Makers of small pumps, conveyors, spreaders and floor machines run their equipment from 24 V batteries. They need a direct-current electric motor, without a gearbox, that bolts to the standard faces and feet their machines already have. It works in dust and splashing water, often all day. The supply is two wires from a simple controller, and swapping them must reverse the motor. Some customers mount it by the face, others on feet with a belt.

We are a motor works with machining, grinding, presses, winding, varnishing, balancing and painting. Regular suppliers offer castings, forgings, plastic and rubber mouldings, extrusions, sintered parts, springs, cut sheet, electronics, bearings and fasteners.

| Need | Target or limit |
|---|---|
| Rating | standard 1/3 hp (250 W), continuous, 1800 rpm within 10 % |
| Full-load current | 15 A at most |
| Starting | 4 N m at least; controller limits current to 100 A |
| Shaft load | 400 N sideways at the middle of the extension, with 150 N thrust either way; bearing life 20,000 h |
| Length over all | 305 mm at most |
| Mass | 11 kg at most |
| Face and shaft | NEMA 56C: pilot 114.3 mm; four 3/8-16 holes on 149.2 mm; shaft 15.875 mm, ending 52.3 mm from the face |
| Feet | NEMA 56: axis 88.9 mm high; holes 76.2 x 124 mm, the first 69.9 mm behind the shaft's shoulder |
| Cable entry | 1/2-14 NPT, with room for splices |
| Surroundings | -20 to 40 °C, IP54 |
| Service | wearing parts changed in 15 minutes with hand tools, motor in place |
| Factory cost | 120 dollars at most |
| Volume | 12,000 a year |

# The design

**What 250 W costs in heat**

At 1800 rpm, 250 W is 1.32 N m. I aim for 13.5 A, so 324 W goes in and 74 W must leave as heat. Dust rules out air through the windings. A closed body 140 mm in diameter and 220 mm long has about 0.128 m² of surface. At 12 W/m²K it runs some 50 K above the air. In 40 °C air, at 14.6 A and 1920 rpm, 85 W must leave and the rise is some 56 K. The skin then nears 100 °C; the winding is hotter still, and whether it keeps within the 155 °C of class F is to be tested. An outside fan and cowl would cool better but add about 35 mm. The body and shaft take 279.6 mm, so a fan breaks the 305 mm limit. The motor cools through its skin alone.

**Where the field comes from**

A brushless motor has no brushes to change, but on two reversible wires it needs its own electronics, which the cost aim won't carry. A wound field needs roughly 400 ampere-turns a pole. That adds about 20 W of heat and two more coils. Ferrite magnets add neither and are cheap, so the motor is a brushed one with two ferrite arcs.

Their thickness is settled by starting. The armature has 300 conductors in two paths. At 100 A, the conductors between a pole's centre and its tip (62.5°) carry 300 x 50 x 62.5/360 = 2600 A. Across 16.6 mm of magnet and 0.75 mm of air that is 150 kA/m, against a coercivity of 300. An 8 mm magnet would see about 300 and have no margin.

**Two poles and a thick tube**

Each pole gives about 2.53 mWb, and half of it returns through each side of the shell. Through a 6.5 mm wall and 110.5 mm of length, that is 1.76 T. A 4 mm wall would need 2.86 T, which steel won't carry. Four poles would halve this flux and save about 1 kg of shell. They would also need four magnets and, with this lap winding, four brushes. The mass limit doesn't ask for that.

The shell is plain mild steel tube, 140 mm outside and 119.5 mm long. The magnets' seat (127 mm) and both end registers (135 mm) are bored in one chucking, which keeps the 0.75 mm gap even. The wall also gives the feet's M6 screws 6.5 mm of thread.

**Armature and commutator**

The core is 92 mm in diameter and 56 mm long, stamped from 0.5 mm electrical steel. It has 15 slots, an odd number, so the teeth don't all meet the magnet tips together. Thirty coils of five turns give 300 x 2.53 mWb / 2π = 0.121 N m per ampere. The magnets are 66 mm long. At 60 mm, over a 50 mm core, the motor would draw 16 A and reach about 2070 rpm in 40 °C air; at 70 mm, over 60, its cold speed would fall below 1620 rpm even at 20 °C. The 1.8 mm wire carries 6.75 A, or 2.7 A/mm², and fills about 40 % of each lined slot.

The commutator has 30 copper bars on a 55 mm track, moulded in phenolic round a steel bush. Both core and commutator are pressed on the shaft. Each slides along a land 0.2 mm under its bore, then up a short taper to its seat.

**Brushes that come out through the side**

The 15-minute service limit rules out pulling an end off. The rear shield is therefore a cup 74.5 mm deep, with a 63 x 35 mm window over each brush. A snap-on cover closes each window, and a blade prises it off.

A coil spring behind the brush is the usual choice. The brush already reaches 49.5 mm from the axis, which leaves 20 mm for spring and cap inside the body's radius. A flat spiral beside the brush needs no such room. By estimate it gives 3.7 N new and 2.7 N after 9 mm of wear: 30 and 22 kPa on the brush's 125 mm².

The holders are folded brass, riveted to a PPS plate that also carries the springs. The plate screws to four pillars in the cup.

**Splices inside the outline**

A separate conduit box would be one more casting on the motor's side. There is unused depth beside the rear bearing's hub, so I cast the box into it, under a flat steel cover. The NPT entry opens into its deep part. Both leads come in through a strain relief bushing on a shelf.

**Bearings and growth**

Two sealed 6203 bearings stand 206 mm apart. With 400 N at mid-extension and the armature's weight, the front one carries about 495 N. With 150 N of thrust and 70 N of preload, its equivalent load is about 665 N. Against a catalogue rating near 9.5 kN, that is about 27,000 h.

A steel retainer clamps the front outer ring and so locates the shaft both ways. The rear ring slides, pushed by a wave washer. Over 60 K, an aluminium seat of 40 mm would open 0.026 mm more than the ring in it. A steel ring is therefore cast in as the sliding seat.

**Keeping face, feet and brushes in line**

The face is on one shield, the brushes on the other and the feet on the shell. A 6 mm lug on each shield enters a 6.4 mm notch in the shell, and holds the angle within about 0.2°. The brushes stay at neutral, so the motor runs alike both ways. Two long M5 bolts between the magnets clamp everything together.

The base is pressed from 3 mm steel, with slots 31 mm long across the motor for belt tension.

**Making 12,000 a year**

- **Shields:** die-cast aluminium, which the volume pays for. They have 4 mm end walls, draft and cored bosses; only seats, spigots, face and drilled holes are cut. The rear one needs slides for its windows.
- **Sheet parts:** base, retainer, box cover and brush holders are stamped. Flat insulation, gaskets and labels are die cut.
- **Mouldings:** brush plate and covers are injection moulded, the covers' barbs formed through slots that the gasket closes.
- **Shaft:** C45, turned, then ground on journals, extension and commutator seat.
- **Bought:** bearings, brushes with pigtails, wave washer, shim, bushing, plug and standard fasteners.

**Order of assembly**

1. Press the core on the shaft, and add insulation and commutator. Wind, fuse the coil ends, varnish, skim the track and balance.
2. Slip on the retainer and press on the bearings.
3. Bond the magnets in the shell and magnetise them there.
4. Screw the armature into the drive shield by its retainer, and slide the shell over it.
5. Add the rear shield, already fitted with brush gear and leads, and tighten the through bolts.
6. Put in the brushes through the windows. Fit covers, plug, base and labels.

**Check against the brief**

| Target | Verdict |
|---|---|
| 250 W, 1800 rpm within 10 % | Speed within the limits by calculation from 20 to 40 °C, but by under 4 % on an estimated flux, so not shown until measured; missed at first after a start at -20 °C, the rest to be tested. The armature makes 1.48 N m, which leaves 0.16 for losses. Cold, with some 2.7 V lost at 12.2 A, the speed is 21.3 / 0.121 = 176 rad/s, or about 1680 rpm; hot, it is about 1800. In 40 °C air, with 84 % of the flux and some 3.6 V lost at 14.6 A, it is 20.4 / (0.84 x 0.121) = 201 rad/s, or about 1920 rpm. The limits are 1620 and 1980. At -20 °C the magnets are 8 % stronger: with some 2.4 V lost at 11.3 A, a cold motor makes 21.6 / (1.08 x 0.121) = 165 rad/s, or about 1580 rpm. Its own heat, some 35 K, then brings it back within the limits |
| 15 A | Not shown: the sum leaves only 3 % to spare in 40 °C air, on the same flux, so to be tested there. 1.48 / 0.121 = 12.2 A expected cold, and about 13.6 A hot, when the magnets are weaker; at 100 °C they lose 16 % of their flux, and 12.2 / 0.84 is about 14.6 A |
| 4 N m within 100 A | Met by calculation: about 33 A plus friction |
| Shaft load, 20,000 h | Fatigue life met by calculation, 27,000 h. Bearing life as a whole isn't shown: near 100 °C the grease may give out first, so its life must be worked out from the maker's data; grease life when hot to be tested |
| 305 mm | Met, 279.6 mm |
| 11 kg | Met, about 9.6 kg: shell 2.4, core 1.7, magnets 1.3, copper 1.0, shields 1.1, shaft 0.8, base 0.4, rest 0.9 |
| Face, shaft, feet | Met; pilot 114.26 and shaft 15.87 mm lie within the standard's limits. The face holes lie on 149.2 mm, the shaft ends at 52.3 mm and the axis is 88.9 mm high; the feet's holes are 76.2 x 124 mm apart, the first 103.5 - 38.1 + 4.5 = 69.9 mm behind the shoulder |
| Cable entry | Thread met. Two 85 mm tails lie in the box; the fit of the splices is to be tested |
| -20 to 40 °C, IP54 | To be tested |
| 15-minute service | To be tested for the brushes; missed for the bearings, since changing one means taking the motor off and apart. Question to the buyer: may they be left out, if their grease too proves good for 20,000 h? |
| 120 dollars | Not costed; pieces and labour must be priced before release. Ferrite, a plain tube, cast shields and no fan serve it |
| 12,000 a year | To be tested: the processes suit it, but tool rates aren't checked |

Weak spots, all still open:

- A start straight from a battery could draw about 230 A. That puts 345 kA/m on the magnet tips and weakens them, so the supply must be limited to 120 A.
- There is no thermal protector; an outside fuse must cover a stall. A fuse that passes a start may also pass a long overload, so a protector that doesn't reset itself must go in series with one lead, at some cost. Its rating, its place and the way to reset it have still to be worked out.
- Hot magnets weaken, so the speed drifts up by about 7 %, and by about 14 % in 40 °C air.
- After a start at -20 °C the motor runs some 40 rpm too slow until its magnets reach about 0 °C. Shorter magnets would cure that, but use up what is to spare below 15 A in 40 °C air. Question to the buyer: may the speed fall short while the motor warms? If not, magnets and cooling must be worked out anew.
- If the base is left off, its four tapped holes must be plugged; the M6 plugs have still to be drawn.

The model that follows doesn't have the protector yet. Before its release that must be drawn, a motor started at 100 A, overloaded and stalled with its protector, and the buyer's answers in hand.

design.py (build123d, millimetres) builds the pieces and their assembly, and ends with product, the parts list, where each made piece names the folder of its shop programs. Its other words: bodies: what moves as one, the first standing still; joins: how the copies of a body hold; joints: a tree, each at 0 in the pose drawn; flexible: thin and springy; order: each copy with the way it comes from, and how far; show: about six seconds of the product at work; in_place: wound, tied or threaded where it sits; yearly: how many are made in a year; spec: the ratings, loads, sizes and flows of such a product; harnesses: wires and cables with their ends, holds and runs, cut to length. Part 1 of 2:

FILE: design.py
"""Permanent-magnet DC motor, 24 V, 250 W, 1800 rpm, with a NEMA 56C face and a base.

Round pieces are built about their own z axis; stations along it count from the mounting face, forward positive.
"""
from math import cos, radians, sin, tan

from build123d import *


# NEMA 56C face, shaft and feet; pilot, shaft and keyseat lie in the middle of the standard's limits
AXIS_HEIGHT = 88.9
PILOT_D, PILOT_H = 114.26, 4
LUG_CIRCLE, LUG_THREAD, LUG_PITCH = 149.2, 9.525, 1.588  # four holes 3/8-16
SHAFT_D, SHAFT_TIP, SHAFT_SHOULDER, CENTRE_D = 15.87, 52.3, 4.5, 5
KEY_W, KEY_FLOOR, KEY_START = 4.78, 13, 13  # keyseat for a 3/16 in key; the floor from the far side
FOOT_ALONG, FOOT_ACROSS, FOOT_SLOT = 76.2, 124, (31, 8.7)

# Shell
BODY_D, SHELL_L, SHELL_FRONT = 140, 119.5, -26.5
SHELL_BORE, REGISTER_D, REGISTER_L, CHAMFER = 127, 135, 4.5, 0.5  # all three are bored in one chucking
# A lug on each shield enters a notch in the shell: brushes stay at neutral, and the face square to the feet
INDEX_ANGLE, INDEX_R, INDEX_LUG, INDEX_L = 270, 66.2, (3.2, 6), 3.5
INDEX_NOTCH_R, INDEX_NOTCH_W, INDEX_NOTCH_L, INDEX_CORNER = INDEX_R + 0.6, INDEX_LUG[1] + 0.4, 4, 1.6
BODY_R, SHELL_REAR, MIDDLE = BODY_D / 2, SHELL_FRONT - SHELL_L, SHELL_FRONT - SHELL_L / 2
LABEL_T, RATING_LABEL, WARNING_LABEL = 0.3, (61, 72), (36, 55)  # length, degrees round the shell
RATING_AT, WARNING_AT = -105, -54

# Both shields
SPIGOT_R, SPIGOT_L, ROOM_R, WALL, DRAFT = REGISTER_D / 2 - 0.03, 4, 65, 4, 1.5
BEARING_BORE, BEARING_D, BEARING_W, HUB_R = 17, 40, 12, 24.5  # 6203 bearings
SEAT_R, RELIEF_R = BEARING_D / 2 + 0.01, 17  # H7 seat for the outer ring, and room for the inner one
BOLT_R, BOLT_ANGLES, BOLT_L = 58.5, (112, 292), 210  # M5 through bolts between the magnets
BOLT_WIRE, BOLT_THREAD, BOLT_HEAD = 4.5, 20, (8, 3.5)
NOTCH_W = 16

LUG_R, LUG_L, LUG_SINK, NOTCH_R, NOTCH_DEPTH = 8.3, 20, 10.5, 58, 7
NOSE_R, NOSE_H, SHAFT_HOLE_D, FACE_SCREW_R = 32, 2, 18, 26.5
POCKET_R, POCKET_SIZE, POCKET_DEPTH = 45.5, (13, 14), 1.5  # three shallow pockets in the face
FRONT_SEAT, BOLT_BOSS_END, BOLT_THREAD_L, BOLT_SINK, RETAINER_T, RETAINER_HOLE = -3, -17, 12, 7, 5, 33
BEARING_AT = FRONT_SEAT - BEARING_W
HUB_END = BEARING_AT + 0.3  # short of the outer ring, so that the retainer clamps the ring

# Rear shield; its own stations count from the shell's end
CUP_L, HEAD_SEAT = 74.5, -71
EAR_ANGLES, EAR_L, EAR_W, EAR_R, EAR_STEP = (90, 216, 324), 11, 11, 80, 3.5
PAD_R, PAD_SIZE, PAD_AT, PAD_LEDGE = 71, (92, 55.5), -28, 59.5  # raised seats of the brush covers
CONDUIT_ANGLE, CONDUIT_AT, CONDUIT_TOP, CONDUIT_PAD = 70, -58.5, 73, (30, 31.5)
CONDUIT_THREAD, CONDUIT_PITCH, CONDUIT_DEPTH = 21.34, 1.814, 14  # a plugged entry to the wiring box
WINDOW, BRUSH_AT, CATCH_AT = (63, 35), -23.5, (58.3, 33.5)  # brush windows and the ledges beside them
DOME_END, REAR_FLOOR, REAR_HUB_END, SHIM_T, WAVE_H = -81.3, -77.5, -61, 0.5, 1.9
REAR_HUB_R, SEAT_RING_D, SEAT_RING_L = 26, 45, 16  # a steel ring is cast in for the sliding bearing
PILLAR_CIRCLE, PLATE_AT, PLATE_T = 112, -31.5, 4

# Wiring box, cast into the rear shield's end under the conduit entry
BOX_ANGLES, BOX_RADII, BOX_COVER_T, BOX_GAP = (8, 102), (28, 68), 1.5, 2  # its cover
BOX_LAND, BOX_WALL, BOX_FLOOR, BOX_SHELF, SHELF_ANGLE, BOSS_CORE_AT = 4, 3, -46.5, -57.5, 52, 10
BOX_SCREW_R, BOX_SCREW_ANGLES, BOX_SCREW_L, BOX_STOP_D, BOX_GASKET_T = 60, (14, 96), 10, 7, 3
BUSHING_HOLE, BUSHING_FLATS, BUSHING_PANEL, LEAD_SEAT, LEAD_PITCH = 12.7, 11.4, 2.3, 3.7, 3.8  # strain relief for both leads
BUSHING = Rot(0, 0, 30) * Pos(44, 0, BOX_SHELF) * Rot(180, 0, 90)

# Brush cover. A blade under either end prises it off, over the barbs' 60 degree backs
COVER_SIZE, COVER_R, COVER_T, BEAD_SIZE, BEAD_W = (78, 45), 74, 1.7, (48, 32), 2.5
COVER_SLOT, COVER_SLOT_AT = (2.8, 18), 32.6
HOOK = [(67, 29.5), (50.5, 30.2), (50.5, 30.9), (53.5, 32.7), (54.05, 32.7), (54.85, 31.3), (67, 31.1)]
HOOK_W, SKIRT_T, SKIRT_DEPTH = 16, 1.4, 8
GASKET_T, GASKET_SIZE, GASKET_WINDOW = 2, (44, 61), (35.5, 50.8)  # length, degrees; squeezed to 1.3, it closes the slots too

# Base
BASE_AT, BASE_SIZE, BASE_T, BASE_CORNER = -103.5, (97, 164), 3, 12
RIB_PLAN, RIB_TOE, RIB_SLOPE, RIB_DRAFT = [(32, 34), (19, 100)], 77, 46, 20
RIB_ROUND, RIB_ROOT = 8, 5
BASE_SCREWS, BASE_WASHER_T = [(x, angle) for x in (-11, 11) for angle in (-15, 15)], 1.6  # four M6 into the shell

# Field and armature
CORE_D, CORE_L, CORE_BORE, AIR_GAP = 92, 56, 23, 0.75
MAGNET_L, MAGNET_ARC, MAGNET_BORE, MAGNET_D = 66, 125, CORE_D + 2 * AIR_GAP, SHELL_BORE - 0.3
SLOTS, TOOTH_W, SLOT_ROOT, SLOT_TOP, SLOT_MOUTH = 15, 6, 29, 43.5, 3
INSULATOR_T, LINER_T, WEDGE_T, WEDGE_W, COIL_HEAD = 1.5, 0.25, 1, 11.6, 24
VOLTS, AMPS, COIL_TURNS, WIRE_D = 24, 13.5, 5, 1.8  # 300 conductors in 2.53 mWb: 0.121 N m an ampere; 1680 rpm cold, 1800 hot
COLLAR_D, PRESS, LAND_PLAY, LEAD_IN = 24.4, 0.05, 0.2, 2  # core and commutator slide along a land, and up a taper to their seats
SLEEVE_D, SLEEVE_PLAY, FRONT_SLEEVE_L, REAR_SLEEVE_L = 27, 0.2, 27, 31  # insulating tubes under the coil heads
INSULATOR_BORE = COLLAR_D + 0.4
BARS, BAR_L, MICA_T, UNDERCUT, COMMUTATOR_D, COMMUTATOR_BORE, COMMUTATOR_AT = 30, 32, 0.8, 0.8, 55, 22, -165
BAR_ROOT, ANCHOR, COMMUTATOR_HUB_L, BUSH_D = 24.2, [(24.2, 1), (22.6, 1.5)], 36, 25
RISER_R, RISER_L, WIRE_FLOOR, WIRE_SLOT_W, SAW_D = 30.5, 5, 25.3, 2, 16  # two coil ends lie in each riser, under 1.4 of copper to close
STACK_L = CORE_L + 2 * INSULATOR_T
SHAFT_END, JOURNAL_D = SHELL_REAR + REAR_FLOOR + SHIM_T + WAVE_H, BEARING_BORE + 0.01  # m5
CORE_SEAT, CORE_STOP = CORE_BORE + PRESS, MIDDLE + CORE_L / 2
COMMUTATOR_SEAT, COMMUTATOR_STOP = COMMUTATOR_BORE + PRESS, COMMUTATOR_AT + COMMUTATOR_HUB_L / 2

# Brush gear, on the plate's front face with x along the brush
PLATE_D, PLATE_BORE = 122, 59
BRUSH_SIZE, BRUSH_PLAY = (22, 8, 16), 0.15
HOLDER_T, HOLDER_FROM, HOLDER_TO, HOLDER_FOOT, HOLDER_SLOT = 1.5, 30, 48, 16, (9, 7)
RIVET_AT, TAB_AT, TAB_SIZE, TERMINAL_H, LUG_T, LOCK_T = (39, 11), -20, (12, 14), 8, 0.8, 0.5
POST_AT, POST_SIZE, SPRING_SEAT, SPRING_T, SPRING_W = (46.1, 21), (7.2, 3.2), 5.2, 0.4, 6
SPRING_START, SPRING_PRELOAD = (1.8, 2), 22  # degrees on each half turn: 3.7 N on a new brush, 2.7 N after 9 mm of wear
SPRING_PATH = [(4, 180, 1.8), (4, 180, 3.2), (2, 180, 5.5), (0, 180, 6.4), (0, 180, 7.3), (0, 180, 8.2),
               (16, 60, 2), (3, -110, 2)]  # straight, then a bend: degrees clockwise, radius
LEAD_NOTCH, NUT_SHANK, TIE_R, TIE_ANGLE = (56, -20), 5.4, 42, 110
NUT = Pos(HOLDER_TO + HOLDER_T, TAB_AT, TERMINAL_H) * Rot(0, -90, 0)  # an M4 clinch nut behind the tab


def turned(points, radius=0, corners=(), mode=Mode.ADD):
    """Revolves an outline of (radius, z) points about z; the points numbered in corners are rounded."""
    with BuildSketch(Plane.XZ) as section:
        Polygon(*points, align=None)
        if corners:
            fillet([section.vertices().sort_by_distance(points[i])[0] for i in corners], radius)
    revolve(section.sketch, Axis.Z, mode=mode)


def sleeve(radius, thickness, length, angle=360):
    """A piece of a cylinder's wall, centred on the x axis."""
    with BuildPart() as wall:
        with BuildSketch(Plane.XZ.rotated((0, 0, -angle / 2 if angle < 360 else 90))):
            with Locations((radius + thickness / 2, 0)):
                Rectangle(thickness, length)
        revolve(axis=Axis.Z, revolution_arc=angle)
    return wall.part


def radial(angle, radius, z):
    """A place that faces outward from the axis, with its y along the axis."""
    return Rot(0, 0, angle) * Pos(radius, 0, z) * Plane.YZ.location


def bolt_places(z):
    return [Rot(0, 0, angle) * Pos(BOLT_R, 0, z) for angle in BOLT_ANGLES]


def box_screw_places(z):
    return [Rot(0, 0, angle) * Pos(BOX_SCREW_R, 0, z) for angle in BOX_SCREW_ANGLES]


def index_lug(tip, root):
    """The lug beyond a shield's spigot; it runs down the inside as a rib."""
    with BuildSketch(Rot(0, 0, INDEX_ANGLE) * Pos(INDEX_R - INDEX_LUG[0] / 2, 0, tip)) as section:
        RectangleRounded(*INDEX_LUG, 1)
    extrude(section.sketch, amount=root - tip, taper=-1)


def make_shell():
    end, bore, seat = SHELL_L / 2, SHELL_BORE / 2, REGISTER_D / 2
    half = [(bore, end - REGISTER_L), (seat, end - REGISTER_L), (seat, end - CHAMFER), (seat + CHAMFER, end),
            (BODY_R - CHAMFER, end), (BODY_R, end - CHAMFER)]
    with BuildPart() as shell:
        turned(half + [(r, -z) for r, z in reversed(half)])
        with BuildSketch(*[Rot(0, 0, INDEX_ANGLE) * Pos(INDEX_NOTCH_R - 5, 0, side * (end - REGISTER_L)) for side in (1, -1)]):
            RectangleRounded(10, INDEX_NOTCH_W, INDEX_CORNER)
        extrude(amount=INDEX_NOTCH_L, both=True, mode=Mode.SUBTRACT)
        with Locations(*[radial(270 + angle, BODY_R, BASE_AT + x - MIDDLE) for x, angle in BASE_SCREWS]):
            Hole(3, 10)  # M6
    return shell.part


def drive_casting():
    back = SHELL_FRONT - SPIGOT_L
    with BuildPart() as shield:
        with BuildSketch(Plane.XY.offset(-LUG_L)) as outline:
            Circle(BODY_R)
            with PolarLocations(LUG_CIRCLE / 2, 4, 45):
                Circle(LUG_R)
            fillet(outline.vertices().filter_by(lambda v: Vector(v).length < BODY_R + 0.1 and abs(v.Y) > 1), 6)
        extrude(amount=LUG_L, taper=1)
        turned([(0, -LUG_L), (BODY_R - 0.5, -LUG_L), (BODY_R - 0.7, SHELL_FRONT), (SPIGOT_R, SHELL_FRONT),
                (SPIGOT_R, back + CHAMFER), (SPIGOT_R - CHAMFER, back), (0, back)])
        pilot = PILOT_D / 2
        turned([(0, -1), (pilot, -1), (pilot, PILOT_H - 0.5), (pilot - 0.5, PILOT_H), (pilot - 2.7, PILOT_H), (pilot - 3.3, 0),
                (NOSE_R + 1, 0), (NOSE_R, NOSE_H), (0, NOSE_H)], 1, [5, 6, 7])
        # the room inside, round the bearing hub
        turned([(0, HUB_END), (HUB_R, HUB_END), (HUB_R + 0.6, -WALL), (ROOM_R - 0.8, -WALL),
                (ROOM_R, back), (0, back)], 2, [2, 3], Mode.SUBTRACT)
        index_lug(back - INDEX_L, -NOTCH_DEPTH - 1)
        # backing of the notches, bosses and ribs
        with BuildSketch(Plane.XY.offset(1 - WALL)):
            with PolarLocations(NOTCH_R + 3, 4):
                RectangleRounded(13, NOTCH_W + 7, 3)
        extrude(amount=-NOTCH_DEPTH - 1, taper=3)
        with BuildSketch(Plane.XY.offset(1 - WALL)):
            with Locations(*bolt_places(0)), Locations((2.5, 0)):
                SlotCenterToCenter(5, 10.5)
        extrude(amount=BOLT_BOSS_END + WALL - 1, taper=2)
        with BuildSketch(Plane.XY.offset(1 - WALL)):
            with PolarLocations(FACE_SCREW_R, 2):
                Circle(6.5)
        extrude(amount=HUB_END + WALL - 1, taper=3)
        with BuildSketch(Plane.XY.offset(1 - WALL)):
            with PolarLocations((HUB_R + ROOM_R) / 2, 4, 45):
                Rectangle(ROOM_R - HUB_R + 3, 3.5)
        extrude(amount=-8, taper=3)
        with BuildSketch(Plane.XY.offset(-NOTCH_DEPTH)):
            with PolarLocations(NOTCH_R + NOTCH_W, 4):
                RectangleRounded(2 * NOTCH_W, NOTCH_W - 1, 6)
        extrude(amount=NOTCH_DEPTH, taper=-3, mode=Mode.SUBTRACT)
        fillet(shield.edges().filter_by_position(Axis.Z, -NOTCH_DEPTH - 0.01, 0.01 - NOTCH_DEPTH).filter_by(lambda e: e.is_interior), 1)
        with BuildSketch():
            with PolarLocations(POCKET_R, 3, 90):
                RectangleRounded(*POCKET_SIZE, 1.5)
        extrude(amount=-POCKET_DEPTH, taper=10, mode=Mode.SUBTRACT)
        with BuildSketch():
            with PolarLocations(FACE_SCREW_R + 2, 2):
                SlotCenterToCenter(4, 10.5)  # seats of the face screws
        extrude(amount=NOSE_H, taper=-10, mode=Mode.SUBTRACT)
    return shield.part


def make_drive_shield():
    with BuildPart() as shield:
        add(drive_casting())
        # the outer ring's seat, relieved for the inner ring
        turned([(0, HUB_END), (SEAT_R + CHAMFER, HUB_END), (SEAT_R, HUB_END + 2 * CHAMFER), (SEAT_R, FRONT_SEAT), (RELIEF_R, FRONT_SEAT),
                (RELIEF_R - 0.5, FRONT_SEAT + 1.5), (0, FRONT_SEAT + 1.5)], 0.8, [5], Mode.SUBTRACT)
        Hole(SHAFT_HOLE_D / 2)
        with PolarLocations(LUG_CIRCLE / 2, 4, 45):
            CounterSinkHole(LUG_THREAD / 2, LUG_SINK / 2, counter_sink_angle=90)
        with PolarLocations(FACE_SCREW_R, 2):
            Hole(2.75)
        with Locations(*bolt_places(BOLT_BOSS_END)), Locations(Rot(180, 0, 0)):
            CounterSinkHole(2.5, BOLT_SINK / 2, BOLT_THREAD_L, 90)  # M5
            Hole(2.1, BOLT_THREAD_L + 1.5)
    return shield.part


def box_outline(inset=0, corner=3):
    """The wiring box cover's sector, or one that lies so far inside it."""
    first, last = BOX_ANGLES
    with BuildSketch() as sector:
        Circle(BOX_RADII[1])
        Circle(BOX_RADII[0], mode=Mode.SUBTRACT)
        Polygon((0, 0), *[Vector(BODY_D, 0).rotate(Axis.Z, a) for a in (first, (first + last) / 2, last)], align=None, mode=Mode.INTERSECT)
        offset(amount=-inset)
        if corner:
            fillet(sector.vertices(), corner)
    return sector.sketch


def box_opening():
    """Inside the cover's land, less the bosses of its screws and of the conduit entry."""
    with BuildSketch() as opening:
        add(box_outline(BOX_LAND, corner=0))
        with Locations(*box_screw_places(0)), Locations((5, 0)):
            SlotCenterToCenter(10, 12, mode=Mode.SUBTRACT)
        with Locations(Rot(0, 0, CONDUIT_ANGLE) * Pos(CONDUIT_TOP, 0)):
            Rectangle(2 * CONDUIT_DEPTH, CONDUIT_PAD[0] - 5, mode=Mode.SUBTRACT)
        fillet(opening.vertices(), 1.5)
    return opening.sketch


def box_block(outline, floor, shelf, aside):
    """The wiring box from within or without: deep under the conduit entry, and shallow where the leads come in."""
    with BuildPart() as block:
        extrude(Pos(0, 0, -CUP_L) * outline, amount=CUP_L + floor, dir=(0, 0, 1), taper=2)
        with BuildSketch(Rot(0, 0, SHELF_ANGLE) * Pos(0, -aside, shelf)):
            Rectangle(BODY_D, BODY_D, align=(Align.MIN, Align.MAX))
        extrude(amount=floor - shelf + 1, taper=-2, mode=Mode.SUBTRACT)
    return block.part


def conduit_cores(radius, side):
    """Two pins that core the corners of the conduit entry's boss, from one end."""
    with BuildSketch(*[Rot(0, 0, CONDUIT_ANGLE + angle) * Pos(radius, 0, CONDUIT_AT + side * BOSS_CORE_AT) for angle in (-8.5, 8.5)]) as pins:
        Circle(1.9)
    extrude(pins.sketch, amount=side * BOSS_CORE_AT, taper=-1)


def box_room():
    """With the bushing's hole."""
    with BuildPart() as room:
        add(box_block(box_opening(), BOX_FLOOR, BOX_SHELF, 0))
        with BuildSketch(BUSHING):
            Circle(BUSHING_HOLE / 2)
            Rectangle(BUSHING_HOLE, BUSHING_FLATS, mode=Mode.INTERSECT)
        extrude(amount=-BUSHING_PANEL)
        conduit_cores(64, -1)
    return room.part


def rear_room():
    """The inside of the rear shield, round its bearing hub and wiring box."""
    with BuildPart() as room:
        turned([(0, SPIGOT_L), (ROOM_R, SPIGOT_L), (ROOM_R - 1, WALL - CUP_L), (REAR_HUB_R + 0.5, WALL - CUP_L),
                (REAR_HUB_R, REAR_HUB_END), (0, REAR_HUB_END)], 1, [2, 3])
        with BuildSketch(Plane.XY.offset(-CUP_L)):
            with GridLocations(2 * CATCH_AT[0], 2 * CATCH_AT[1], 2, 2):
                Rectangle(8, 8)  # square ledges for the covers' hooks
        extrude(amount=CUP_L + BRUSH_AT + HOOK_W / 2 + 2, taper=0.6, mode=Mode.SUBTRACT)
        add(box_block(box_outline(BOX_LAND - BOX_WALL), BOX_FLOOR + BOX_WALL, BOX_SHELF + BUSHING_PANEL, BOX_WALL), mode=Mode.SUBTRACT)
        for side, place in zip((-1, 1), box_screw_places(BOX_SCREW_L + 2.5 - CUP_L)):  # the screws' bosses are cored
            with BuildSketch(place * Pos(0, 3 * side)):
                RectangleRounded(6, 12, 2)
            extrude(amount=22, taper=-1)
        conduit_cores(62.2, 1)
    return room.part


def rear_casting():
    parting = EAR_L - CUP_L
    with BuildPart() as shield:
        turned([(0, SPIGOT_L), (SPIGOT_R - CHAMFER, SPIGOT_L), (SPIGOT_R, SPIGOT_L - CHAMFER), (SPIGOT_R, 0), (BODY_R, 0), (BODY_R, parting),
                (BODY_R - 0.3, -CUP_L), (HUB_R + 2, -CUP_L), (HUB_R, DOME_END), (0, DOME_END)], 1, [6, 7, 8])
        with BuildPart() as pads:
            with BuildSketch(radial(0, 50, PAD_AT), radial(180, 50, PAD_AT)):
                RectangleRounded(*PAD_SIZE, 1.5)
            extrude(amount=25, taper=DRAFT)
            with BuildSketch():
                Circle(PAD_R)
                Rectangle(2 * PAD_LEDGE, BODY_D)
            extrude(amount=-CUP_L, mode=Mode.INTERSECT)
            ledges = pads.faces().filter_by(Plane.YZ).filter_by(lambda f: abs(f.center().X) > PAD_LEDGE - 1)
            fillet(ledges.edges().filter_by(lambda e: abs(e.center().Y) > PAD_SIZE[0] / 2 - 2), 1.2)
        for radius, length in (EAR_R, EAR_L - EAR_STEP), (EAR_R - EAR_STEP, EAR_L):  # three stepped ears at the closed end
            with BuildSketch(Plane.XY.offset(parting)):
                with Locations(*[Rot(0, 0, angle) * Pos(radius - 7, 0) for angle in EAR_ANGLES]):
                    RectangleRounded(14, EAR_W, 2)
            extrude(amount=-length, taper=DRAFT)
        with BuildSketch(Plane.XY.offset(-CUP_L)):
            with Locations(*[Rot(0, 0, angle) * Pos(BODY_R + 2, 0) for angle in EAR_ANGLES]):
                Circle(2.25)  # cored
        extrude(amount=EAR_L - 2.5, taper=3, mode=Mode.SUBTRACT)
        with BuildSketch(radial(CONDUIT_ANGLE, ROOM_R, CONDUIT_AT)):
            RectangleRounded(*CONDUIT_PAD, 2)
        extrude(amount=CONDUIT_TOP - ROOM_R, taper=2)
        add(rear_room(), mode=Mode.SUBTRACT)
        index_lug(SPIGOT_L + INDEX_L, WALL - CUP_L - 1)
        # pillars for the brush plate, ribs, and backing of the bolt seats
        floor = Plane.XY.offset(WALL - CUP_L - 1)
        with BuildSketch(floor):
            with PolarLocations(PILLAR_CIRCLE / 2, 4, 45):
                Circle(5.2)
                with Locations((6.5, 0)):
                    Rectangle(10, 4)
        extrude(amount=PLATE_AT - PLATE_T - floor.origin.Z, taper=1)
        with BuildSketch(floor):
            with PolarLocations((HUB_R + PILLAR_CIRCLE / 2) / 2 - 1, 4, 45):
                Rectangle(PILLAR_CIRCLE / 2 - HUB_R + 1, 3.5)
        extrude(amount=7, taper=3)
        with BuildSketch(Plane.XY.offset(-CUP_L)):
            with PolarLocations(PILLAR_CIRCLE / 2, 4, 45):
                Circle(3.2)
        extrude(amount=22, taper=2, mode=Mode.SUBTRACT)
        with BuildSketch(floor):
            with Locations(*bolt_places(0)), Locations((-1.5, 0)):
                RectangleRounded(19, NOTCH_W + 11, 3)
        extrude(amount=4.5, taper=3)
        with BuildSketch(Plane.XY.offset(HEAD_SEAT)):
            with Locations(*bolt_places(0)), Locations((NOTCH_W / 2, 0)):
                SlotCenterToCenter(NOTCH_W, NOTCH_W)
        extrude(amount=-WALL, taper=-3, mode=Mode.SUBTRACT)
        add(box_room(), mode=Mode.SUBTRACT)
        with BuildSketch(*box_screw_places(-CUP_L)):
            Circle(BOX_STOP_D / 2)  # stops that limit the gasket's squeeze
        extrude(amount=-BOX_GAP, taper=3)
        with BuildSketch(radial(0, 53, BRUSH_AT), radial(180, 53, BRUSH_AT)):
            RectangleRounded(*WINDOW, 3)
        extrude(amount=20, taper=-1, mode=Mode.SUBTRACT)
    return shield.part


def make_rear_shield():
    with BuildPart() as shield:
        add(rear_casting())
        with Locations((0, 0, REAR_HUB_END)):  # room for the seat ring, the bearing and its shim
            Hole(SEAT_RING_D / 2, SEAT_RING_L)
            Hole(SEAT_R, REAR_HUB_END - REAR_FLOOR)
            Hole(RELIEF_R - 1, REAR_HUB_END - REAR_FLOOR + 1)
        with Locations(*bolt_places(HEAD_SEAT)):
            Hole(2.75, 5)
        with Locations((0, 0, PLATE_AT - PLATE_T)), PolarLocations(PILLAR_CIRCLE / 2, 4, 45):
            Hole(2, 10)  # M4
            Hole(1.65, 12.5)
        with Locations(*box_screw_places(-CUP_L - BOX_GAP)):
            Hole(2, BOX_SCREW_L)  # M4
            Hole(1.65, BOX_SCREW_L + 2.5)
        with Locations(radial(CONDUIT_ANGLE, CONDUIT_TOP, CONDUIT_AT)):
            Hole(CONDUIT_THREAD / 2, CONDUIT_DEPTH + 3)
    return shield.part


def liner_ring(bore, diameter, length):
    """A knurled steel insert that hangs from z = 0, with a lead-in there; the knurl is drawn smooth"""
    with BuildPart() as ring:
        turned([(bore / 2 + CHAMFER, 0), (diameter / 2, 0), (diameter / 2, -length), (bore / 2, -length), (bore / 2, -2 * CHAMFER)])
    return ring.part


def make_seat_ring():
    return liner_ring(2 * SEAT_R, SEAT_RING_D, SEAT_RING_L)


def make_box_cover():
    with BuildPart() as cover:
        extrude(box_outline(), amount=BOX_COVER_T, dir=(0, 0, 1))
        with Locations(*box_screw_places(0)):
            Hole(2.25)
    return cover.part


def make_box_gasket():
    with BuildPart() as gasket:
        extrude(box_outline() - box_opening(), amount=BOX_GASKET_T, dir=(0, 0, 1))
        with Locations(*box_screw_places(0)):
            Hole(BOX_STOP_D / 2)
    return gasket.part


def base_form(under):
    """All below the base's upper face, or below a face so much under it."""
    top, slope, draft, sunk = BASE_T - under, radians(RIB_SLOPE), radians(RIB_DRAFT), 10
    toe = RIB_TOE - under * tan(slope / 2) + sunk / tan(slope)
    with BuildPart() as form:
        with BuildSketch(Plane.XY.offset(top - sunk)) as plan:
            side = RIB_PLAN + [(-x, y) for x, y in RIB_PLAN[::-1]]
            Polygon(*side, *[(-x, -y) for x, y in side], align=None)
            fillet(plan.vertices().filter_by(lambda v: abs(v.Y) < RIB_TOE), 25)
            offset(amount=(sunk + under) * tan(draft) - under / cos(draft), kind=Kind.INTERSECTION)
        extrude(amount=48, taper=RIB_DRAFT)
        with BuildSketch(Plane.YZ):
            Polygon((-toe, top - sunk), (toe, top - sunk), (0, top - sunk + toe * tan(slope)), align=None)
            with Locations((0, AXIS_HEIGHT)):
                Circle(BODY_R + under, mode=Mode.SUBTRACT)  # the saddle
        extrude(amount=BASE_SIZE[0], both=True, mode=Mode.INTERSECT)
        fillet(form.edges().filter_by(lambda e: e.center().Z > top and abs((e % 0.5).Z) < 0.8), RIB_ROUND - under)
        with Locations((0, 0, top)):
            Box(BASE_SIZE[0] + 50, BASE_SIZE[1] + 50, 20 + top, align=(Align.CENTER, Align.CENTER, Align.MAX))
        fillet(form.faces().filter_by(Plane.XY).sort_by(Axis.Z)[-1].inner_wires()[0].edges(), RIB_ROOT + under)
    return form.part


def make_base():
    with BuildPart() as base:
        with BuildSketch(Plane.XY.offset(-1)):
            RectangleRounded(*BASE_SIZE, BASE_CORNER)
            with GridLocations(FOOT_ALONG, FOOT_ACROSS, 2, 2):
                SlotOverall(*FOOT_SLOT, rotation=90, mode=Mode.SUBTRACT)
        extrude(amount=50)
        add(base_form(0), mode=Mode.INTERSECT)
        add(base_form(BASE_T), mode=Mode.SUBTRACT)
        with Locations(*base_screw_places()):
            Hole(3.5, 5)
    return base.part


def base_screw_places():
    return [Pos(x, 0, AXIS_HEIGHT) * Rot(180 + angle, 0, 0) * Pos(0, 0, BODY_R + BASE_T) for x, angle in BASE_SCREWS]


def make_brush_cover():
    inside = COVER_R - COVER_T
    with BuildPart() as cover:
        with BuildSketch(Plane.YZ.offset(58)):
            RectangleRounded(*COVER_SIZE, 2.5)
        extrude(amount=20, taper=1)
        add(sleeve(inside, COVER_T, 60), mode=Mode.INTERSECT)
        with BuildPart():  # the raised bead
            with BuildSketch(Plane.YZ.offset(66)):
                RectangleRounded(*BEAD_SIZE, 3)
                offset(amount=-BEAD_W, mode=Mode.SUBTRACT)
            extrude(amount=10)
            add(sleeve(COVER_R - 1, 2, 60), mode=Mode.INTERSECT)
        with BuildPart():  # two hooks snap behind the window's edges
            with BuildSketch():
                Polygon(*HOOK, align=None)
                mirror(about=Plane.XZ)
            extrude(amount=HOOK_W, both=True)
            with BuildSketch(Plane.YZ.offset(inside)):
                Rectangle(COVER_SIZE[0], HOOK_W)
            extrude(amount=-22, taper=1, mode=Mode.INTERSECT)
            Cylinder(COVER_R - 1, 60, mode=Mode.INTERSECT)
        fillet(cover.edges().filter_by(Axis.Z).filter_by(lambda e: abs(abs(e.center().Y) - HOOK[0][1]) < 0.2), 0.8)
        with BuildPart():  # a skirt stiffens the cover and stops it at all four sides of the window
            with BuildSketch(Plane.YZ.offset(COVER_R)):
                RectangleRounded(WINDOW[0] + 0.2, WINDOW[1] + 0.2, 3)
                offset(amount=-SKIRT_T, mode=Mode.SUBTRACT)
                Rectangle(COVER_SIZE[0], HOOK_W + 4, mode=Mode.SUBTRACT)
            extrude(amount=-20, taper=0.5)
            add(sleeve(inside - SKIRT_DEPTH, SKIRT_DEPTH + 1, 60), mode=Mode.INTERSECT)
        with BuildSketch(Plane.YZ.offset(60)):
            with GridLocations(2 * COVER_SLOT_AT, 0, 2, 1):  # the mould reaches through these to form the barbs
                Rectangle(*COVER_SLOT)
        extrude(amount=15, mode=Mode.SUBTRACT)
    return cover.part


def make_cover_gasket():
    with BuildPart() as gasket:
        add(sleeve(PAD_R, GASKET_T, *GASKET_SIZE))
        add(sleeve(PAD_R - 1, GASKET_T + 2, *GASKET_WINDOW), mode=Mode.SUBTRACT)
    return gasket.part


def label(size):
    with BuildPart() as film:
        add(sleeve(BODY_R, LABEL_T, *size))
        fillet(film.edges().sort_by(SortBy.LENGTH)[:4], 2)
    return film.part


def make_rating_label():
    return label(RATING_LABEL)


def make_warning_label():
    return label(WARNING_LABEL)


def rear_steps():
    """The shaft behind its collar, as (diameter, station): seat, taper and land for the core, then for the commutator."""
    core_end, hub_end = CORE_STOP - CORE_L, COMMUTATOR_STOP - COMMUTATOR_HUB_L
    core_land, hub_land = CORE_BORE - LAND_PLAY, COMMUTATOR_BORE - LAND_PLAY
    return [(CORE_SEAT, CORE_STOP), (CORE_SEAT, core_end), (core_land, core_end - LEAD_IN), (core_land, COMMUTATOR_STOP + 1),
            (COMMUTATOR_SEAT, COMMUTATOR_STOP), (COMMUTATOR_SEAT, hub_end), (hub_land, hub_end - LEAD_IN), (hub_land, SHAFT_END + BEARING_W)]


def make_shaft():
    journal, collar = JOURNAL_D / 2, COLLAR_D / 2
    with BuildPart() as shaft:
        turned([(0, SHAFT_TIP), (SHAFT_D / 2 - 1, SHAFT_TIP), (SHAFT_D / 2, SHAFT_TIP - 1), (SHAFT_D / 2, SHAFT_SHOULDER),
                (journal, SHAFT_SHOULDER - 0.6), (journal, BEARING_AT), (collar, BEARING_AT), (collar, CORE_STOP),
                *[(d / 2, z) for d, z in rear_steps()],
                (journal, SHAFT_END + BEARING_W), (journal, SHAFT_END + 1), (journal - 0.5, SHAFT_END), (0, SHAFT_END)])
        for end, inward in (SHAFT_TIP, -1), (SHAFT_END, 1):  # 60 degree centre holes
            turned([(0, end), (CENTRE_D / 2, end), (0, end + inward * CENTRE_D / 2 / tan(radians(30)))], mode=Mode.SUBTRACT)
        with BuildSketch(radial(90, KEY_FLOOR - SHAFT_D / 2, SHAFT_TIP)):
            SlotOverall(2 * (SHAFT_TIP - KEY_START), KEY_W, rotation=90)
        extrude(amount=5, mode=Mode.SUBTRACT)
    return shaft.part


def make_retainer():
    with BuildPart() as retainer:
        with BuildSketch() as plate:
            Circle(HUB_R)
            SlotCenterToCenter(2 * FACE_SCREW_R, 18)
            fillet(plate.vertices().filter_by(lambda v: abs(v.X) < HUB_R and abs(v.Y) > 1), 3)
            Circle(RETAINER_HOLE / 2, mode=Mode.SUBTRACT)
            with PolarLocations(FACE_SCREW_R, 2):
                Circle(2.5, mode=Mode.SUBTRACT)  # M5
        extrude(amount=RETAINER_T)
    return retainer.part


def make_magnet(stock=0):
    inside, outside = MAGNET_BORE / 2 - stock, MAGNET_D / 2 + stock
    with BuildPart() as magnet:
        add(sleeve(inside, outside - inside, MAGNET_L, MAGNET_ARC))
        tips = magnet.edges().filter_by(Axis.Z).sort_by(Axis.X)
        chamfer(tips[:2], 3)  # eased against cogging
        chamfer(tips[2:], 1)
    return magnet.part


def slot_section(inset, top):
    """An armature slot on the x axis, between teeth with parallel sides."""
    half = radians(180 / SLOTS)
    root = SLOT_ROOT * sin(half) - TOOTH_W / 2 - inset
    x, y, wide = SLOT_ROOT - root * sin(half), root * cos(half), (root + (top - SLOT_ROOT) * sin(half)) / cos(half)
    with BuildSketch() as slot:
        with BuildLine():
            Polyline((x, -y), (top, -wide), (top, wide), (x, y))
            ThreePointArc((x, y), (SLOT_ROOT - root, 0), (x, -y))
        make_face()
    return slot.sketch


def lamination(diameter, bore, length):
    with BuildPart() as stack:
        with BuildSketch():
            Circle(diameter / 2)
            Circle(bore / 2, mode=Mode.SUBTRACT)
            with PolarLocations(0, SLOTS):
                add(slot_section(0, SLOT_TOP), mode=Mode.SUBTRACT)
            with PolarLocations(SLOT_TOP, SLOTS):
                Rectangle(8, SLOT_MOUTH, mode=Mode.SUBTRACT)
        extrude(amount=length / 2, both=True)
    return stack.part


def make_core():
    return lamination(CORE_D, CORE_BORE, CORE_L)


def make_end_insulator():
    return lamination(2 * (SLOT_TOP - WEDGE_T), INSULATOR_BORE, INSULATOR_T)


def make_front_sleeve():
    return flat_ring(COLLAR_D + SLEEVE_PLAY, SLEEVE_D, FRONT_SLEEVE_L)


def make_rear_sleeve():
    return flat_ring(CORE_BORE + SLEEVE_PLAY, SLEEVE_D, REAR_SLEEVE_L)


def make_slot_liner():
    with BuildPart() as liner:
        with BuildSketch():
            add(slot_section(0, SLOT_TOP - WEDGE_T))
            add(slot_section(LINER_T, SLOT_TOP), mode=Mode.SUBTRACT)
        extrude(amount=STACK_L / 2, both=True)
    return liner.part


def make_slot_wedge():
    with BuildPart() as wedge:
        Box(WEDGE_T, WEDGE_W, STACK_L)
    return wedge.part


def make_winding():
    # Thirty lap-wound coils of five turns, insulated from each other, drawn as the one room that they fill
    end, outside, inside = STACK_L / 2, SLOT_TOP - WEDGE_T - 0.5, SLEEVE_D / 2
    far, joint, pair = end + COIL_HEAD, COMMUTATOR_AT + BAR_L / 2 - MIDDLE, 2 * (WIRE_D + 0.1)
    with BuildPart() as winding:
        with BuildSketch():
            with PolarLocations(0, SLOTS):
                add(slot_section(LINER_T, SLOT_TOP - WEDGE_T))
        extrude(amount=end, both=True)
        turned([(inside, end), (outside, end), (outside, far), (inside, far)], 10, [2, 3])
        mirror(about=Plane.XY)
        # the coils' ends fan out to the commutator, two to each riser's slot
        turned([(WIRE_FLOOR, 4 - far), (RISER_R + 2, 4 - far), (WIRE_FLOOR + pair, joint), (WIRE_FLOOR, joint)])
        with BuildSketch(Plane.XY.offset(joint)):
            with PolarLocations(WIRE_FLOOR + pair / 2, BARS, 180 / BARS):
                Rectangle(pair, WIRE_SLOT_W)
        extrude(amount=-RISER_L)
    return winding.part


def bar_section():
    """A commutator bar on the x axis, with its dovetail anchor."""
    half = radians(180 / BARS)
    with BuildSketch() as bar:
        side = [*ANCHOR[::-1], *[(x, x * tan(half) - MICA_T / 2 / cos(half)) for x in (BAR_ROOT, RISER_R + 1)]]
        Polygon(*[(x, -y) for x, y in side], *side[::-1], align=None)
        Circle(RISER_R, mode=Mode.INTERSECT)
    return bar.sketch


def make_commutator_bar(slotted=True):
    end, track = BAR_L / 2, COMMUTATOR_D / 2
    with BuildPart() as bar:
        extrude(bar_section(), amount=end, both=True)
        turned([(track, -end), (RISER_R + 1, -end), (RISER_R + 1, end - RISER_L), (track, end - RISER_L)], mode=Mode.SUBTRACT)
        if slotted:
            with BuildSketch(Plane.XZ):
                with Locations((WIRE_FLOOR + SAW_D / 2, end)):
                    SlotCenterToCenter(2 * RISER_L, SAW_D, rotation=90)
            extrude(amount=WIRE_SLOT_W / 2, both=True, mode=Mode.SUBTRACT)
    return bar.part


def mica_outline():
    end, top = BAR_L / 2, COMMUTATOR_D / 2 - UNDERCUT
    with BuildSketch() as segment:
        Polygon((BAR_ROOT, -end), (top, -end), (top, end - RISER_L), (RISER_R, end - RISER_L), (RISER_R, end), (BAR_ROOT, end), align=None)
    return segment.sketch


def make_commutator_mica():
    with BuildPart() as mica:
        extrude(Plane.XZ * mica_outline(), amount=MICA_T / 2, both=True)
    return mica.part


def bar_pack():
    """Bars and mica in turn, as they stand in the mould."""
    return PolarLocations(0, BARS) * make_commutator_bar(slotted=False) + PolarLocations(0, BARS, 180 / BARS) * make_commutator_mica()


def make_commutator_hub():
    with BuildPart() as hub:
        Cone(BAR_ROOT + 0.3, BAR_ROOT + 0.7, COMMUTATOR_HUB_L)
        chamfer(hub.edges().filter_by(GeomType.CIRCLE), 1)
        Hole(BUSH_D / 2)
        add(bar_pack(), mode=Mode.SUBTRACT)
    return hub.part


def make_commutator_bush():
    return liner_ring(COMMUTATOR_BORE, BUSH_D, COMMUTATOR_HUB_L)


def make_brush_plate(staked=True):
    with BuildPart() as plate:
        with BuildSketch():
            Circle(PLATE_D / 2)
            Circle(PLATE_BORE / 2, mode=Mode.SUBTRACT)
            with Locations(*bolt_places(0)), Locations((3, 0)):
                SlotCenterToCenter(6, 9, mode=Mode.SUBTRACT)
            with PolarLocations(0, 2), Locations(LEAD_NOTCH):
                RectangleRounded(14, 11, 3, mode=Mode.SUBTRACT)
            with PolarLocations(PILLAR_CIRCLE / 2, 4, 45):
                Circle(2.25, mode=Mode.SUBTRACT)
            with PolarLocations(TIE_R, 1, TIE_ANGLE), GridLocations(6, 0, 2, 1):
                Circle(1.75, mode=Mode.SUBTRACT)  # for the long lead's tie
        extrude(amount=-PLATE_T, taper=1)
        with PolarLocations(0, 2), Locations(RIVET_AT, (RIVET_AT[0], -RIVET_AT[1])):
            Hole(1.55)
        with BuildSketch():
            with PolarLocations(0, 2), Locations(POST_AT):
                Circle(4.5)
        extrude(amount=SPRING_SEAT, taper=2)
        with BuildSketch(Plane.XY.offset(-PLATE_T)):
            with PolarLocations(0, 2), Locations(POST_AT):
                Circle(2.5)
        extrude(amount=PLATE_T + SPRING_SEAT - 2, taper=2, mode=Mode.SUBTRACT)
        with BuildSketch(Plane.XY.offset(SPRING_SEAT)):
            with PolarLocations(0, 2), Locations(POST_AT):
                SlotOverall(*POST_SIZE, rotation=90)  # the spring's inner loop lies round it
        extrude(amount=SPRING_W if staked else SPRING_W + 2.4, taper=0.5)
        if staked:
            with BuildSketch(Plane.XY.offset(SPRING_SEAT + SPRING_W)):
                with PolarLocations(0, 2), Locations(POST_AT):
                    SlotOverall(POST_SIZE[0] + 2, POST_SIZE[1] + 2, rotation=90)  # the head, staked hot over the spring
            extrude(amount=1.1)
    return plate.part


def make_brush_holder():
    t, wide, high = HOLDER_T, BRUSH_SIZE[1] / 2 + BRUSH_PLAY, BRUSH_SIZE[2] + 2 * BRUSH_PLAY
    with BuildPart() as holder:
        with BuildSketch(Plane.YZ.offset(HOLDER_FROM)):
            with BuildLine():
                middle, roof = wide + t / 2, high + t / 2
                FilletPolyline((TAB_AT - TAB_SIZE[0] / 2, t / 2), (-middle, t / 2), (-middle, roof), (middle, roof), (middle, t / 2),
                               (HOLDER_FOOT, t / 2), radius=1.5 * t)
            trace(line_width=t)
        extrude(amount=HOLDER_TO - HOLDER_FROM)
        with BuildSketch(Plane.XZ.offset(-TAB_AT)):
            with BuildLine():
                FilletPolyline((HOLDER_TO - 1, t / 2), (HOLDER_TO + 1.5 * t, t / 2), (HOLDER_TO + 1.5 * t, TAB_SIZE[1]), radius=1.5 * t)
            trace(line_width=t)
        extrude(amount=TAB_SIZE[0] / 2, both=True)
        with Locations(NUT):
            Hole(NUT_SHANK / 2, 2 * t)
        with Locations((HOLDER_TO, wide, SPRING_SEAT + SPRING_W / 2)):
            Box(2 * HOLDER_SLOT[0], 3 * t, HOLDER_SLOT[1], mode=Mode.SUBTRACT)  # the spring follows the brush down this slot
        with Locations(RIVET_AT, (RIVET_AT[0], -RIVET_AT[1])):
            Hole(1.55, 2 * t)
    return holder.part


def make_brush_spring():
    with BuildPart() as spring:
        with BuildSketch():
            with BuildLine():
                at, heading = Vector(SPRING_START), Vector(0, -1)
                for straight, angle, radius in SPRING_PATH:
                    if straight:
                        at = Line(at, at + heading * straight) @ 1
                    bend = JernArc(at, heading, radius, -angle)
                    at, heading = bend @ 1, bend % 1
            trace(line_width=SPRING_T)
        extrude(amount=SPRING_W)
    return spring.part


def make_brush():
    with BuildPart() as brush:
        with Locations((COMMUTATOR_D / 2 + BRUSH_SIZE[0] / 2 - 1, 0)):
            Box(BRUSH_SIZE[0] + 2, *BRUSH_SIZE[1:])
        chamfer(brush.edges().filter_by(Axis.X), 1.3)  # clear of the holder's bends
        Cylinder(COMMUTATOR_D / 2, BRUSH_SIZE[2], mode=Mode.SUBTRACT)
    return brush.part


def make_through_bolt():
    with BuildPart() as bolt:
        turned([(0, 0), (BOLT_WIRE / 2, 0), (BOLT_WIRE / 2, BOLT_THREAD - BOLT_L), (2.5, BOLT_THREAD - BOLT_L),
                (2.5, -BOLT_L), (0, -BOLT_L)])  # M5, rolled
        with BuildSketch():
            RegularPolygon(BOLT_HEAD[0] / 2, 6, major_radius=False)
        extrude(amount=BOLT_HEAD[1])
    return bolt.part


def make_bearing_inner_ring():
    with BuildPart() as ring:
        turned([(BEARING_BORE / 2, 0), (12.2, 0), (12.2, 4), (11.4, 6), (12.2, 8), (12.2, BEARING_W), (BEARING_BORE / 2, BEARING_W)])
    return ring.part


def make_bearing_outer_ring():
    """With the balls and the seals."""
    side = [(BEARING_D / 2, 0), (16.5, 0), (16.5, 0.3), (12.25, 0.3), (12.25, 4)]
    with BuildPart() as ring:
        turned([*side, (11.45, 6), *[(r, BEARING_W - z) for r, z in side[::-1]]])
    return ring.part


def make_wave_washer():
    rise = (WAVE_H - 0.5) / 2
    turns = [radians(10 * i) for i in range(36)]
    rims = [Edge.make_spline([(r * cos(a), r * sin(a), rise + rise * cos(3 * a)) for a in turns], periodic=True) for r in (16.6, 19.8)]
    with BuildPart() as washer:
        extrude(Face.make_surface_from_curves(*rims), amount=0.5, dir=(0, 0, 1))
    return washer.part


def pan_screw(d, length, head_d, head_h):
    with BuildPart() as screw:
        turned([(0, -length), (d / 2, -length), (d / 2, 0), (head_d / 2, 0), (head_d / 2, head_h), (0, head_h)], head_h / 2, [4])
        with BuildSketch(Plane.XY.offset(head_h)):
            Rectangle(d, d / 4)
            Rectangle(d / 4, d)
        extrude(amount=-head_h / 2, mode=Mode.SUBTRACT)
    return screw.part


def make_face_screw():
    return pan_screw(5, 20, 9.5, 3.7)


def make_plate_screw():
    return pan_screw(4, 12, 8, 3.1)


def make_box_screw():
    return pan_screw(4, BOX_SCREW_L, 8, 3.1)


def make_terminal_screw():
    return pan_screw(4, 6, 8, 3.1)


def make_base_screw():
    with BuildPart() as screw:
        Cylinder(3, 12, align=(Align.CENTER, Align.CENTER, Align.MAX))
        with BuildSketch():
            RegularPolygon(5, 6, major_radius=False)
        extrude(amount=4)
    return screw.part


def make_rivet():
    grip = PLATE_T + HOLDER_T
    with BuildPart() as rivet:
        turned([(0, 1.8), (2.6, 1.8), (2.6, 0), (1.5, 0), (1.5, -grip), (2.6, -grip), (2.6, -grip - 1.8), (0, -grip - 1.8)], 1.7, [1, 6])
    return rivet.part


def make_conduit_plug():
    with BuildPart() as plug:
        turned([(0, -10), (CONDUIT_THREAD / 2, -10), (CONDUIT_THREAD / 2, 0), (12, 0), (12, 2.5), (0, 2.5)], 1.5, [4])
        with Locations((0, 0, 2.5)):
            Box(14, 1.6, 3, mode=Mode.SUBTRACT)  # screwdriver slot
    return plug.part


def make_lead_bushing():
    # Two hinged halves with gripping ridges, drawn closed and smooth
    shank, barb, tail, head = BUSHING_HOLE / 2 - 0.1, -2.5, -9.9, 6.6
    with BuildPart() as bushing:
        turned([(0, 0), (shank, 0), (shank, barb), (shank + 0.6, barb), (shank - 0.8, tail), (0, tail)])
        Box(20, BUSHING_FLATS - 0.2, 22, mode=Mode.INTERSECT)
        with BuildSketch():
            Circle(BUSHING_HOLE / 2 + 1.5)
            Rectangle(18, BUSHING_FLATS + 2.4, mode=Mode.INTERSECT)
        extrude(amount=head)
        with BuildSketch():
            with GridLocations(LEAD_PITCH, 0, 2, 1):
                Circle(LEAD_SEAT / 2)
            Rectangle(LEAD_PITCH, 1)
        extrude(amount=-tail, both=True, mode=Mode.SUBTRACT)
    return bushing.part


def flat_ring(bore, diameter, thickness):
    with BuildPart() as ring:
        turned([(bore / 2, 0), (diameter / 2, 0), (diameter / 2, thickness), (bore / 2, thickness)])
    return ring.part


def make_lock_washer():
    return flat_ring(4.3, 9, LOCK_T)


def make_base_washer():
    return flat_ring(6.4, 12, BASE_WASHER_T)


def make_shim():
    return flat_ring(28, BEARING_D, SHIM_T)


def make_terminal_nut():
    with BuildPart() as nut:
        turned([(2, -0.9), (NUT_SHANK / 2, -0.9), (NUT_SHANK / 2, 0), (3.95, 0), (3.95, 2), (2, 2)])
    return nut.part


def station(z, angle=0):
    """A place on the motor's axis, which runs along x; the angle counts from +y toward +z."""
    return Pos(z, 0, AXIS_HEIGHT) * Plane.YZ.location * Rot(0, 0, angle)


def point(place, *xyz):
    return list((place * Pos(*xyz)).position)

REAR, PLATE = station(SHELL_REAR), station(SHELL_REAR + PLATE_AT)
BOX_COVER = REAR * Pos(0, 0, -CUP_L - BOX_GAP - BOX_COVER_T)
SIDES = [PLATE * Rot(0, 0, angle) for angle in (0, 180)]
SLOT_PLACES = [station(MIDDLE, 90 + 360 / SLOTS * i) for i in range(SLOTS)]
TAB_FACE = HOLDER_TO + 2 * HOLDER_T
TERMINALS = [side * Pos(TAB_FACE + 2 * LUG_T, TAB_AT, TERMINAL_H) * Rot(0, 90, 0) for side in SIDES]

if __name__ == "__main__":
    bar, mica, liner, wedge = make_commutator_bar(), make_commutator_mica(), make_slot_liner(), make_slot_wedge()
    assembly = Compound(children=[
        station(MIDDLE) * make_shell(),  # Shell-1
        station(0) * make_drive_shield(),  # Drive shield-1
        REAR * make_rear_shield(),  # Rear shield-1
        REAR * Pos(0, 0, REAR_HUB_END) * make_seat_ring(),  # Seat ring-1
        BOX_COVER * Pos(0, 0, BOX_COVER_T) * make_box_gasket(),  # Box gasket-1
        BOX_COVER * make_box_cover(),  # Box cover-1
        *[BOX_COVER * place * Rot(180, 0, 0) * make_box_screw() for place in box_screw_places(0)],  # Box screw
        Pos(BASE_AT, 0, 0) * make_base(),  # Base-1
        *[Pos(BASE_AT, 0, 0) * place * make_base_washer() for place in base_screw_places()],  # Base washer
        *[Pos(BASE_AT, 0, 0) * place * Pos(0, 0, BASE_WASHER_T) * make_base_screw() for place in base_screw_places()],  # Base screw
        *[station(MIDDLE, angle) * make_magnet() for angle in (0, 180)],  # Magnet
        station(RATING_AT, 90) * make_rating_label(),  # Rating label-1
        station(WARNING_AT, 90) * make_warning_label(),  # Warning label-1
        station(0) * make_shaft(),  # Shaft-1
        station(MIDDLE, 90) * make_core(),  # Core-1
        station(MIDDLE + STACK_L / 2) * make_front_sleeve(),  # Front sleeve-1
        station(MIDDLE - STACK_L / 2 - REAR_SLEEVE_L) * make_rear_sleeve(),  # Rear sleeve-1
        *[station(MIDDLE + side * (CORE_L + INSULATOR_T) / 2, 90) * make_end_insulator() for side in (1, -1)],  # End insulator
        *[place * liner for place in SLOT_PLACES],  # Slot liner
        *[place * Pos(SLOT_TOP - WEDGE_T / 2, 0, 0) * wedge for place in SLOT_PLACES],  # Slot wedge
        station(MIDDLE, 90) * make_winding(),  # Winding-1
        station(COMMUTATOR_AT) * make_commutator_hub(),  # Commutator hub-1
        station(COMMUTATOR_STOP) * make_commutator_bush(),  # Commutator bush-1
        *[station(COMMUTATOR_AT, 360 / BARS * i) * bar for i in range(BARS)],  # Commutator bar
        *[station(COMMUTATOR_AT, 360 / BARS * (i + 0.5)) * mica for i in range(BARS)],  # Commutator mica
        *[station(z) * make_bearing_inner_ring() for z in (BEARING_AT, SHAFT_END)],  # Bearing inner ring
        *[station(z) * make_bearing_outer_ring() for z in (BEARING_AT, SHAFT_END)],  # Bearing outer ring
        station(BEARING_AT - RETAINER_T) * make_retainer(),  # Retainer-1
        *[station(0, angle) * Pos(FACE_SCREW_R, 0, 0) * make_face_screw() for angle in (0, 180)],  # Face screw
        station(SHELL_REAR + REAR_FLOOR) * make_shim(),  # Shim-1
        station(SHELL_REAR + REAR_FLOOR + SHIM_T) * make_wave_washer(),  # Wave washer-1
        *[REAR * place * Rot(180, 0, 0) * make_through_bolt() for place in bolt_places(HEAD_SEAT)],  # Through bolt
        PLATE * make_brush_plate(),  # Brush plate-1
        *[PLATE * place * make_lock_washer() for place in PolarLocations(PILLAR_CIRCLE / 2, 4, 45)],  # Plate washer
        *[PLATE * place * Pos(0, 0, LOCK_T) * make_plate_screw() for place in PolarLocations(PILLAR_CIRCLE / 2, 4, 45)],  # Plate screw
        *[side * make_brush_holder() for side in SIDES],  # Brush holder
        *[side * NUT * make_terminal_nut() for side in SIDES],  # Terminal nut
        *[side * Pos(RIVET_AT[0], y * RIVET_AT[1], HOLDER_T) * make_rivet() for side in SIDES for y in (1, -1)],  # Rivet
        *[side * Pos(0, 0, BRUSH_SIZE[2] / 2 + BRUSH_PLAY) * make_brush() for side in SIDES],  # Brush
        *[side * Pos(*POST_AT, SPRING_SEAT) * make_brush_spring() for side in SIDES],  # Brush spring
        *[place * make_lock_washer() for place in TERMINALS],  # Lock washer
        *[place * Pos(0, 0, LOCK_T) * make_terminal_screw() for place in TERMINALS],  # Terminal screw
        REAR * BUSHING * make_lead_bushing(),  # Lead bushing-1
        *[station(SHELL_REAR + BRUSH_AT, angle) * make_cover_gasket() for angle in (0, 180)],  # Cover gasket
        *[station(SHELL_REAR + BRUSH_AT, angle) * make_brush_cover() for angle in (0, 180)],  # Brush cover
        REAR * radial(CONDUIT_ANGLE, CONDUIT_TOP, CONDUIT_AT) * make_conduit_plug(),  # Conduit plug-1
    ])

PAINT, FRONT, BACK, UP = "#4a5368 paint", [1, 0, 0], [-1, 0, 0], [0, 0, 1]


def copies(name, count):
    return [f"{name}-{i + 1}" for i in range(count)]


def made(name, material, finish, **more):
    return {name: {"folder": name.lower().replace(" ", "_"), "material": material, "finish": finish, **more}}


def put(names, way, travel):
    return {"put": [names] if isinstance(names, str) else names, "from": way, "travel": travel}


def way(place, *xyz):
    return list((place * Pos(*xyz)).position - place.position)


def both_sides(name, travel):
    return [put(f"{name}-1", [0, 1, 0], travel), put(f"{name}-2", [0, -1, 0], travel)]


def thread(male, d, pitch, start, end):
    return {"male": male, "d": d, "pitch": pitch, "from": start, "to": end}


def ring_lug(side, under, up):
    return {"on": f"Brush holder-{side + 1}", "by": "ring M4", "after": f"Terminal screw-{side + 1}",
            "at": point(SIDES[side], TAB_FACE + under, TAB_AT, TERMINAL_H),
            "out": way(SIDES[side], 0, 0, up), "row": way(SIDES[side], 1, 0, 0)}


def pigtail(side, net):
    # The brush comes with this lead, insulated with silicone from carbon to lug
    return {"name": f"Pigtail {net}", "after": f"Terminal screw-{side + 1}",
            "ends": {"brush": {"on": f"Brush-{side + 1}", "by": "lead", "out": way(SIDES[side], 1, 0, 0),
                               "at": point(SIDES[side], COMMUTATOR_D / 2 + BRUSH_SIZE[0], 0, BRUSH_SIZE[2] - 2.5)},
                     "lug": ring_lug(side, LUG_T, 1)},
            "runs": [["brush", 52, point(SIDES[side], 57, -9, 32), "lug"]],
            "wires": [[net, "brush.1", "lug.1", "AWG14 silicone brown", AMPS]]}


def in_rear(radius, angle, z):
    return point(REAR * Rot(0, 0, angle), radius, 0, z)
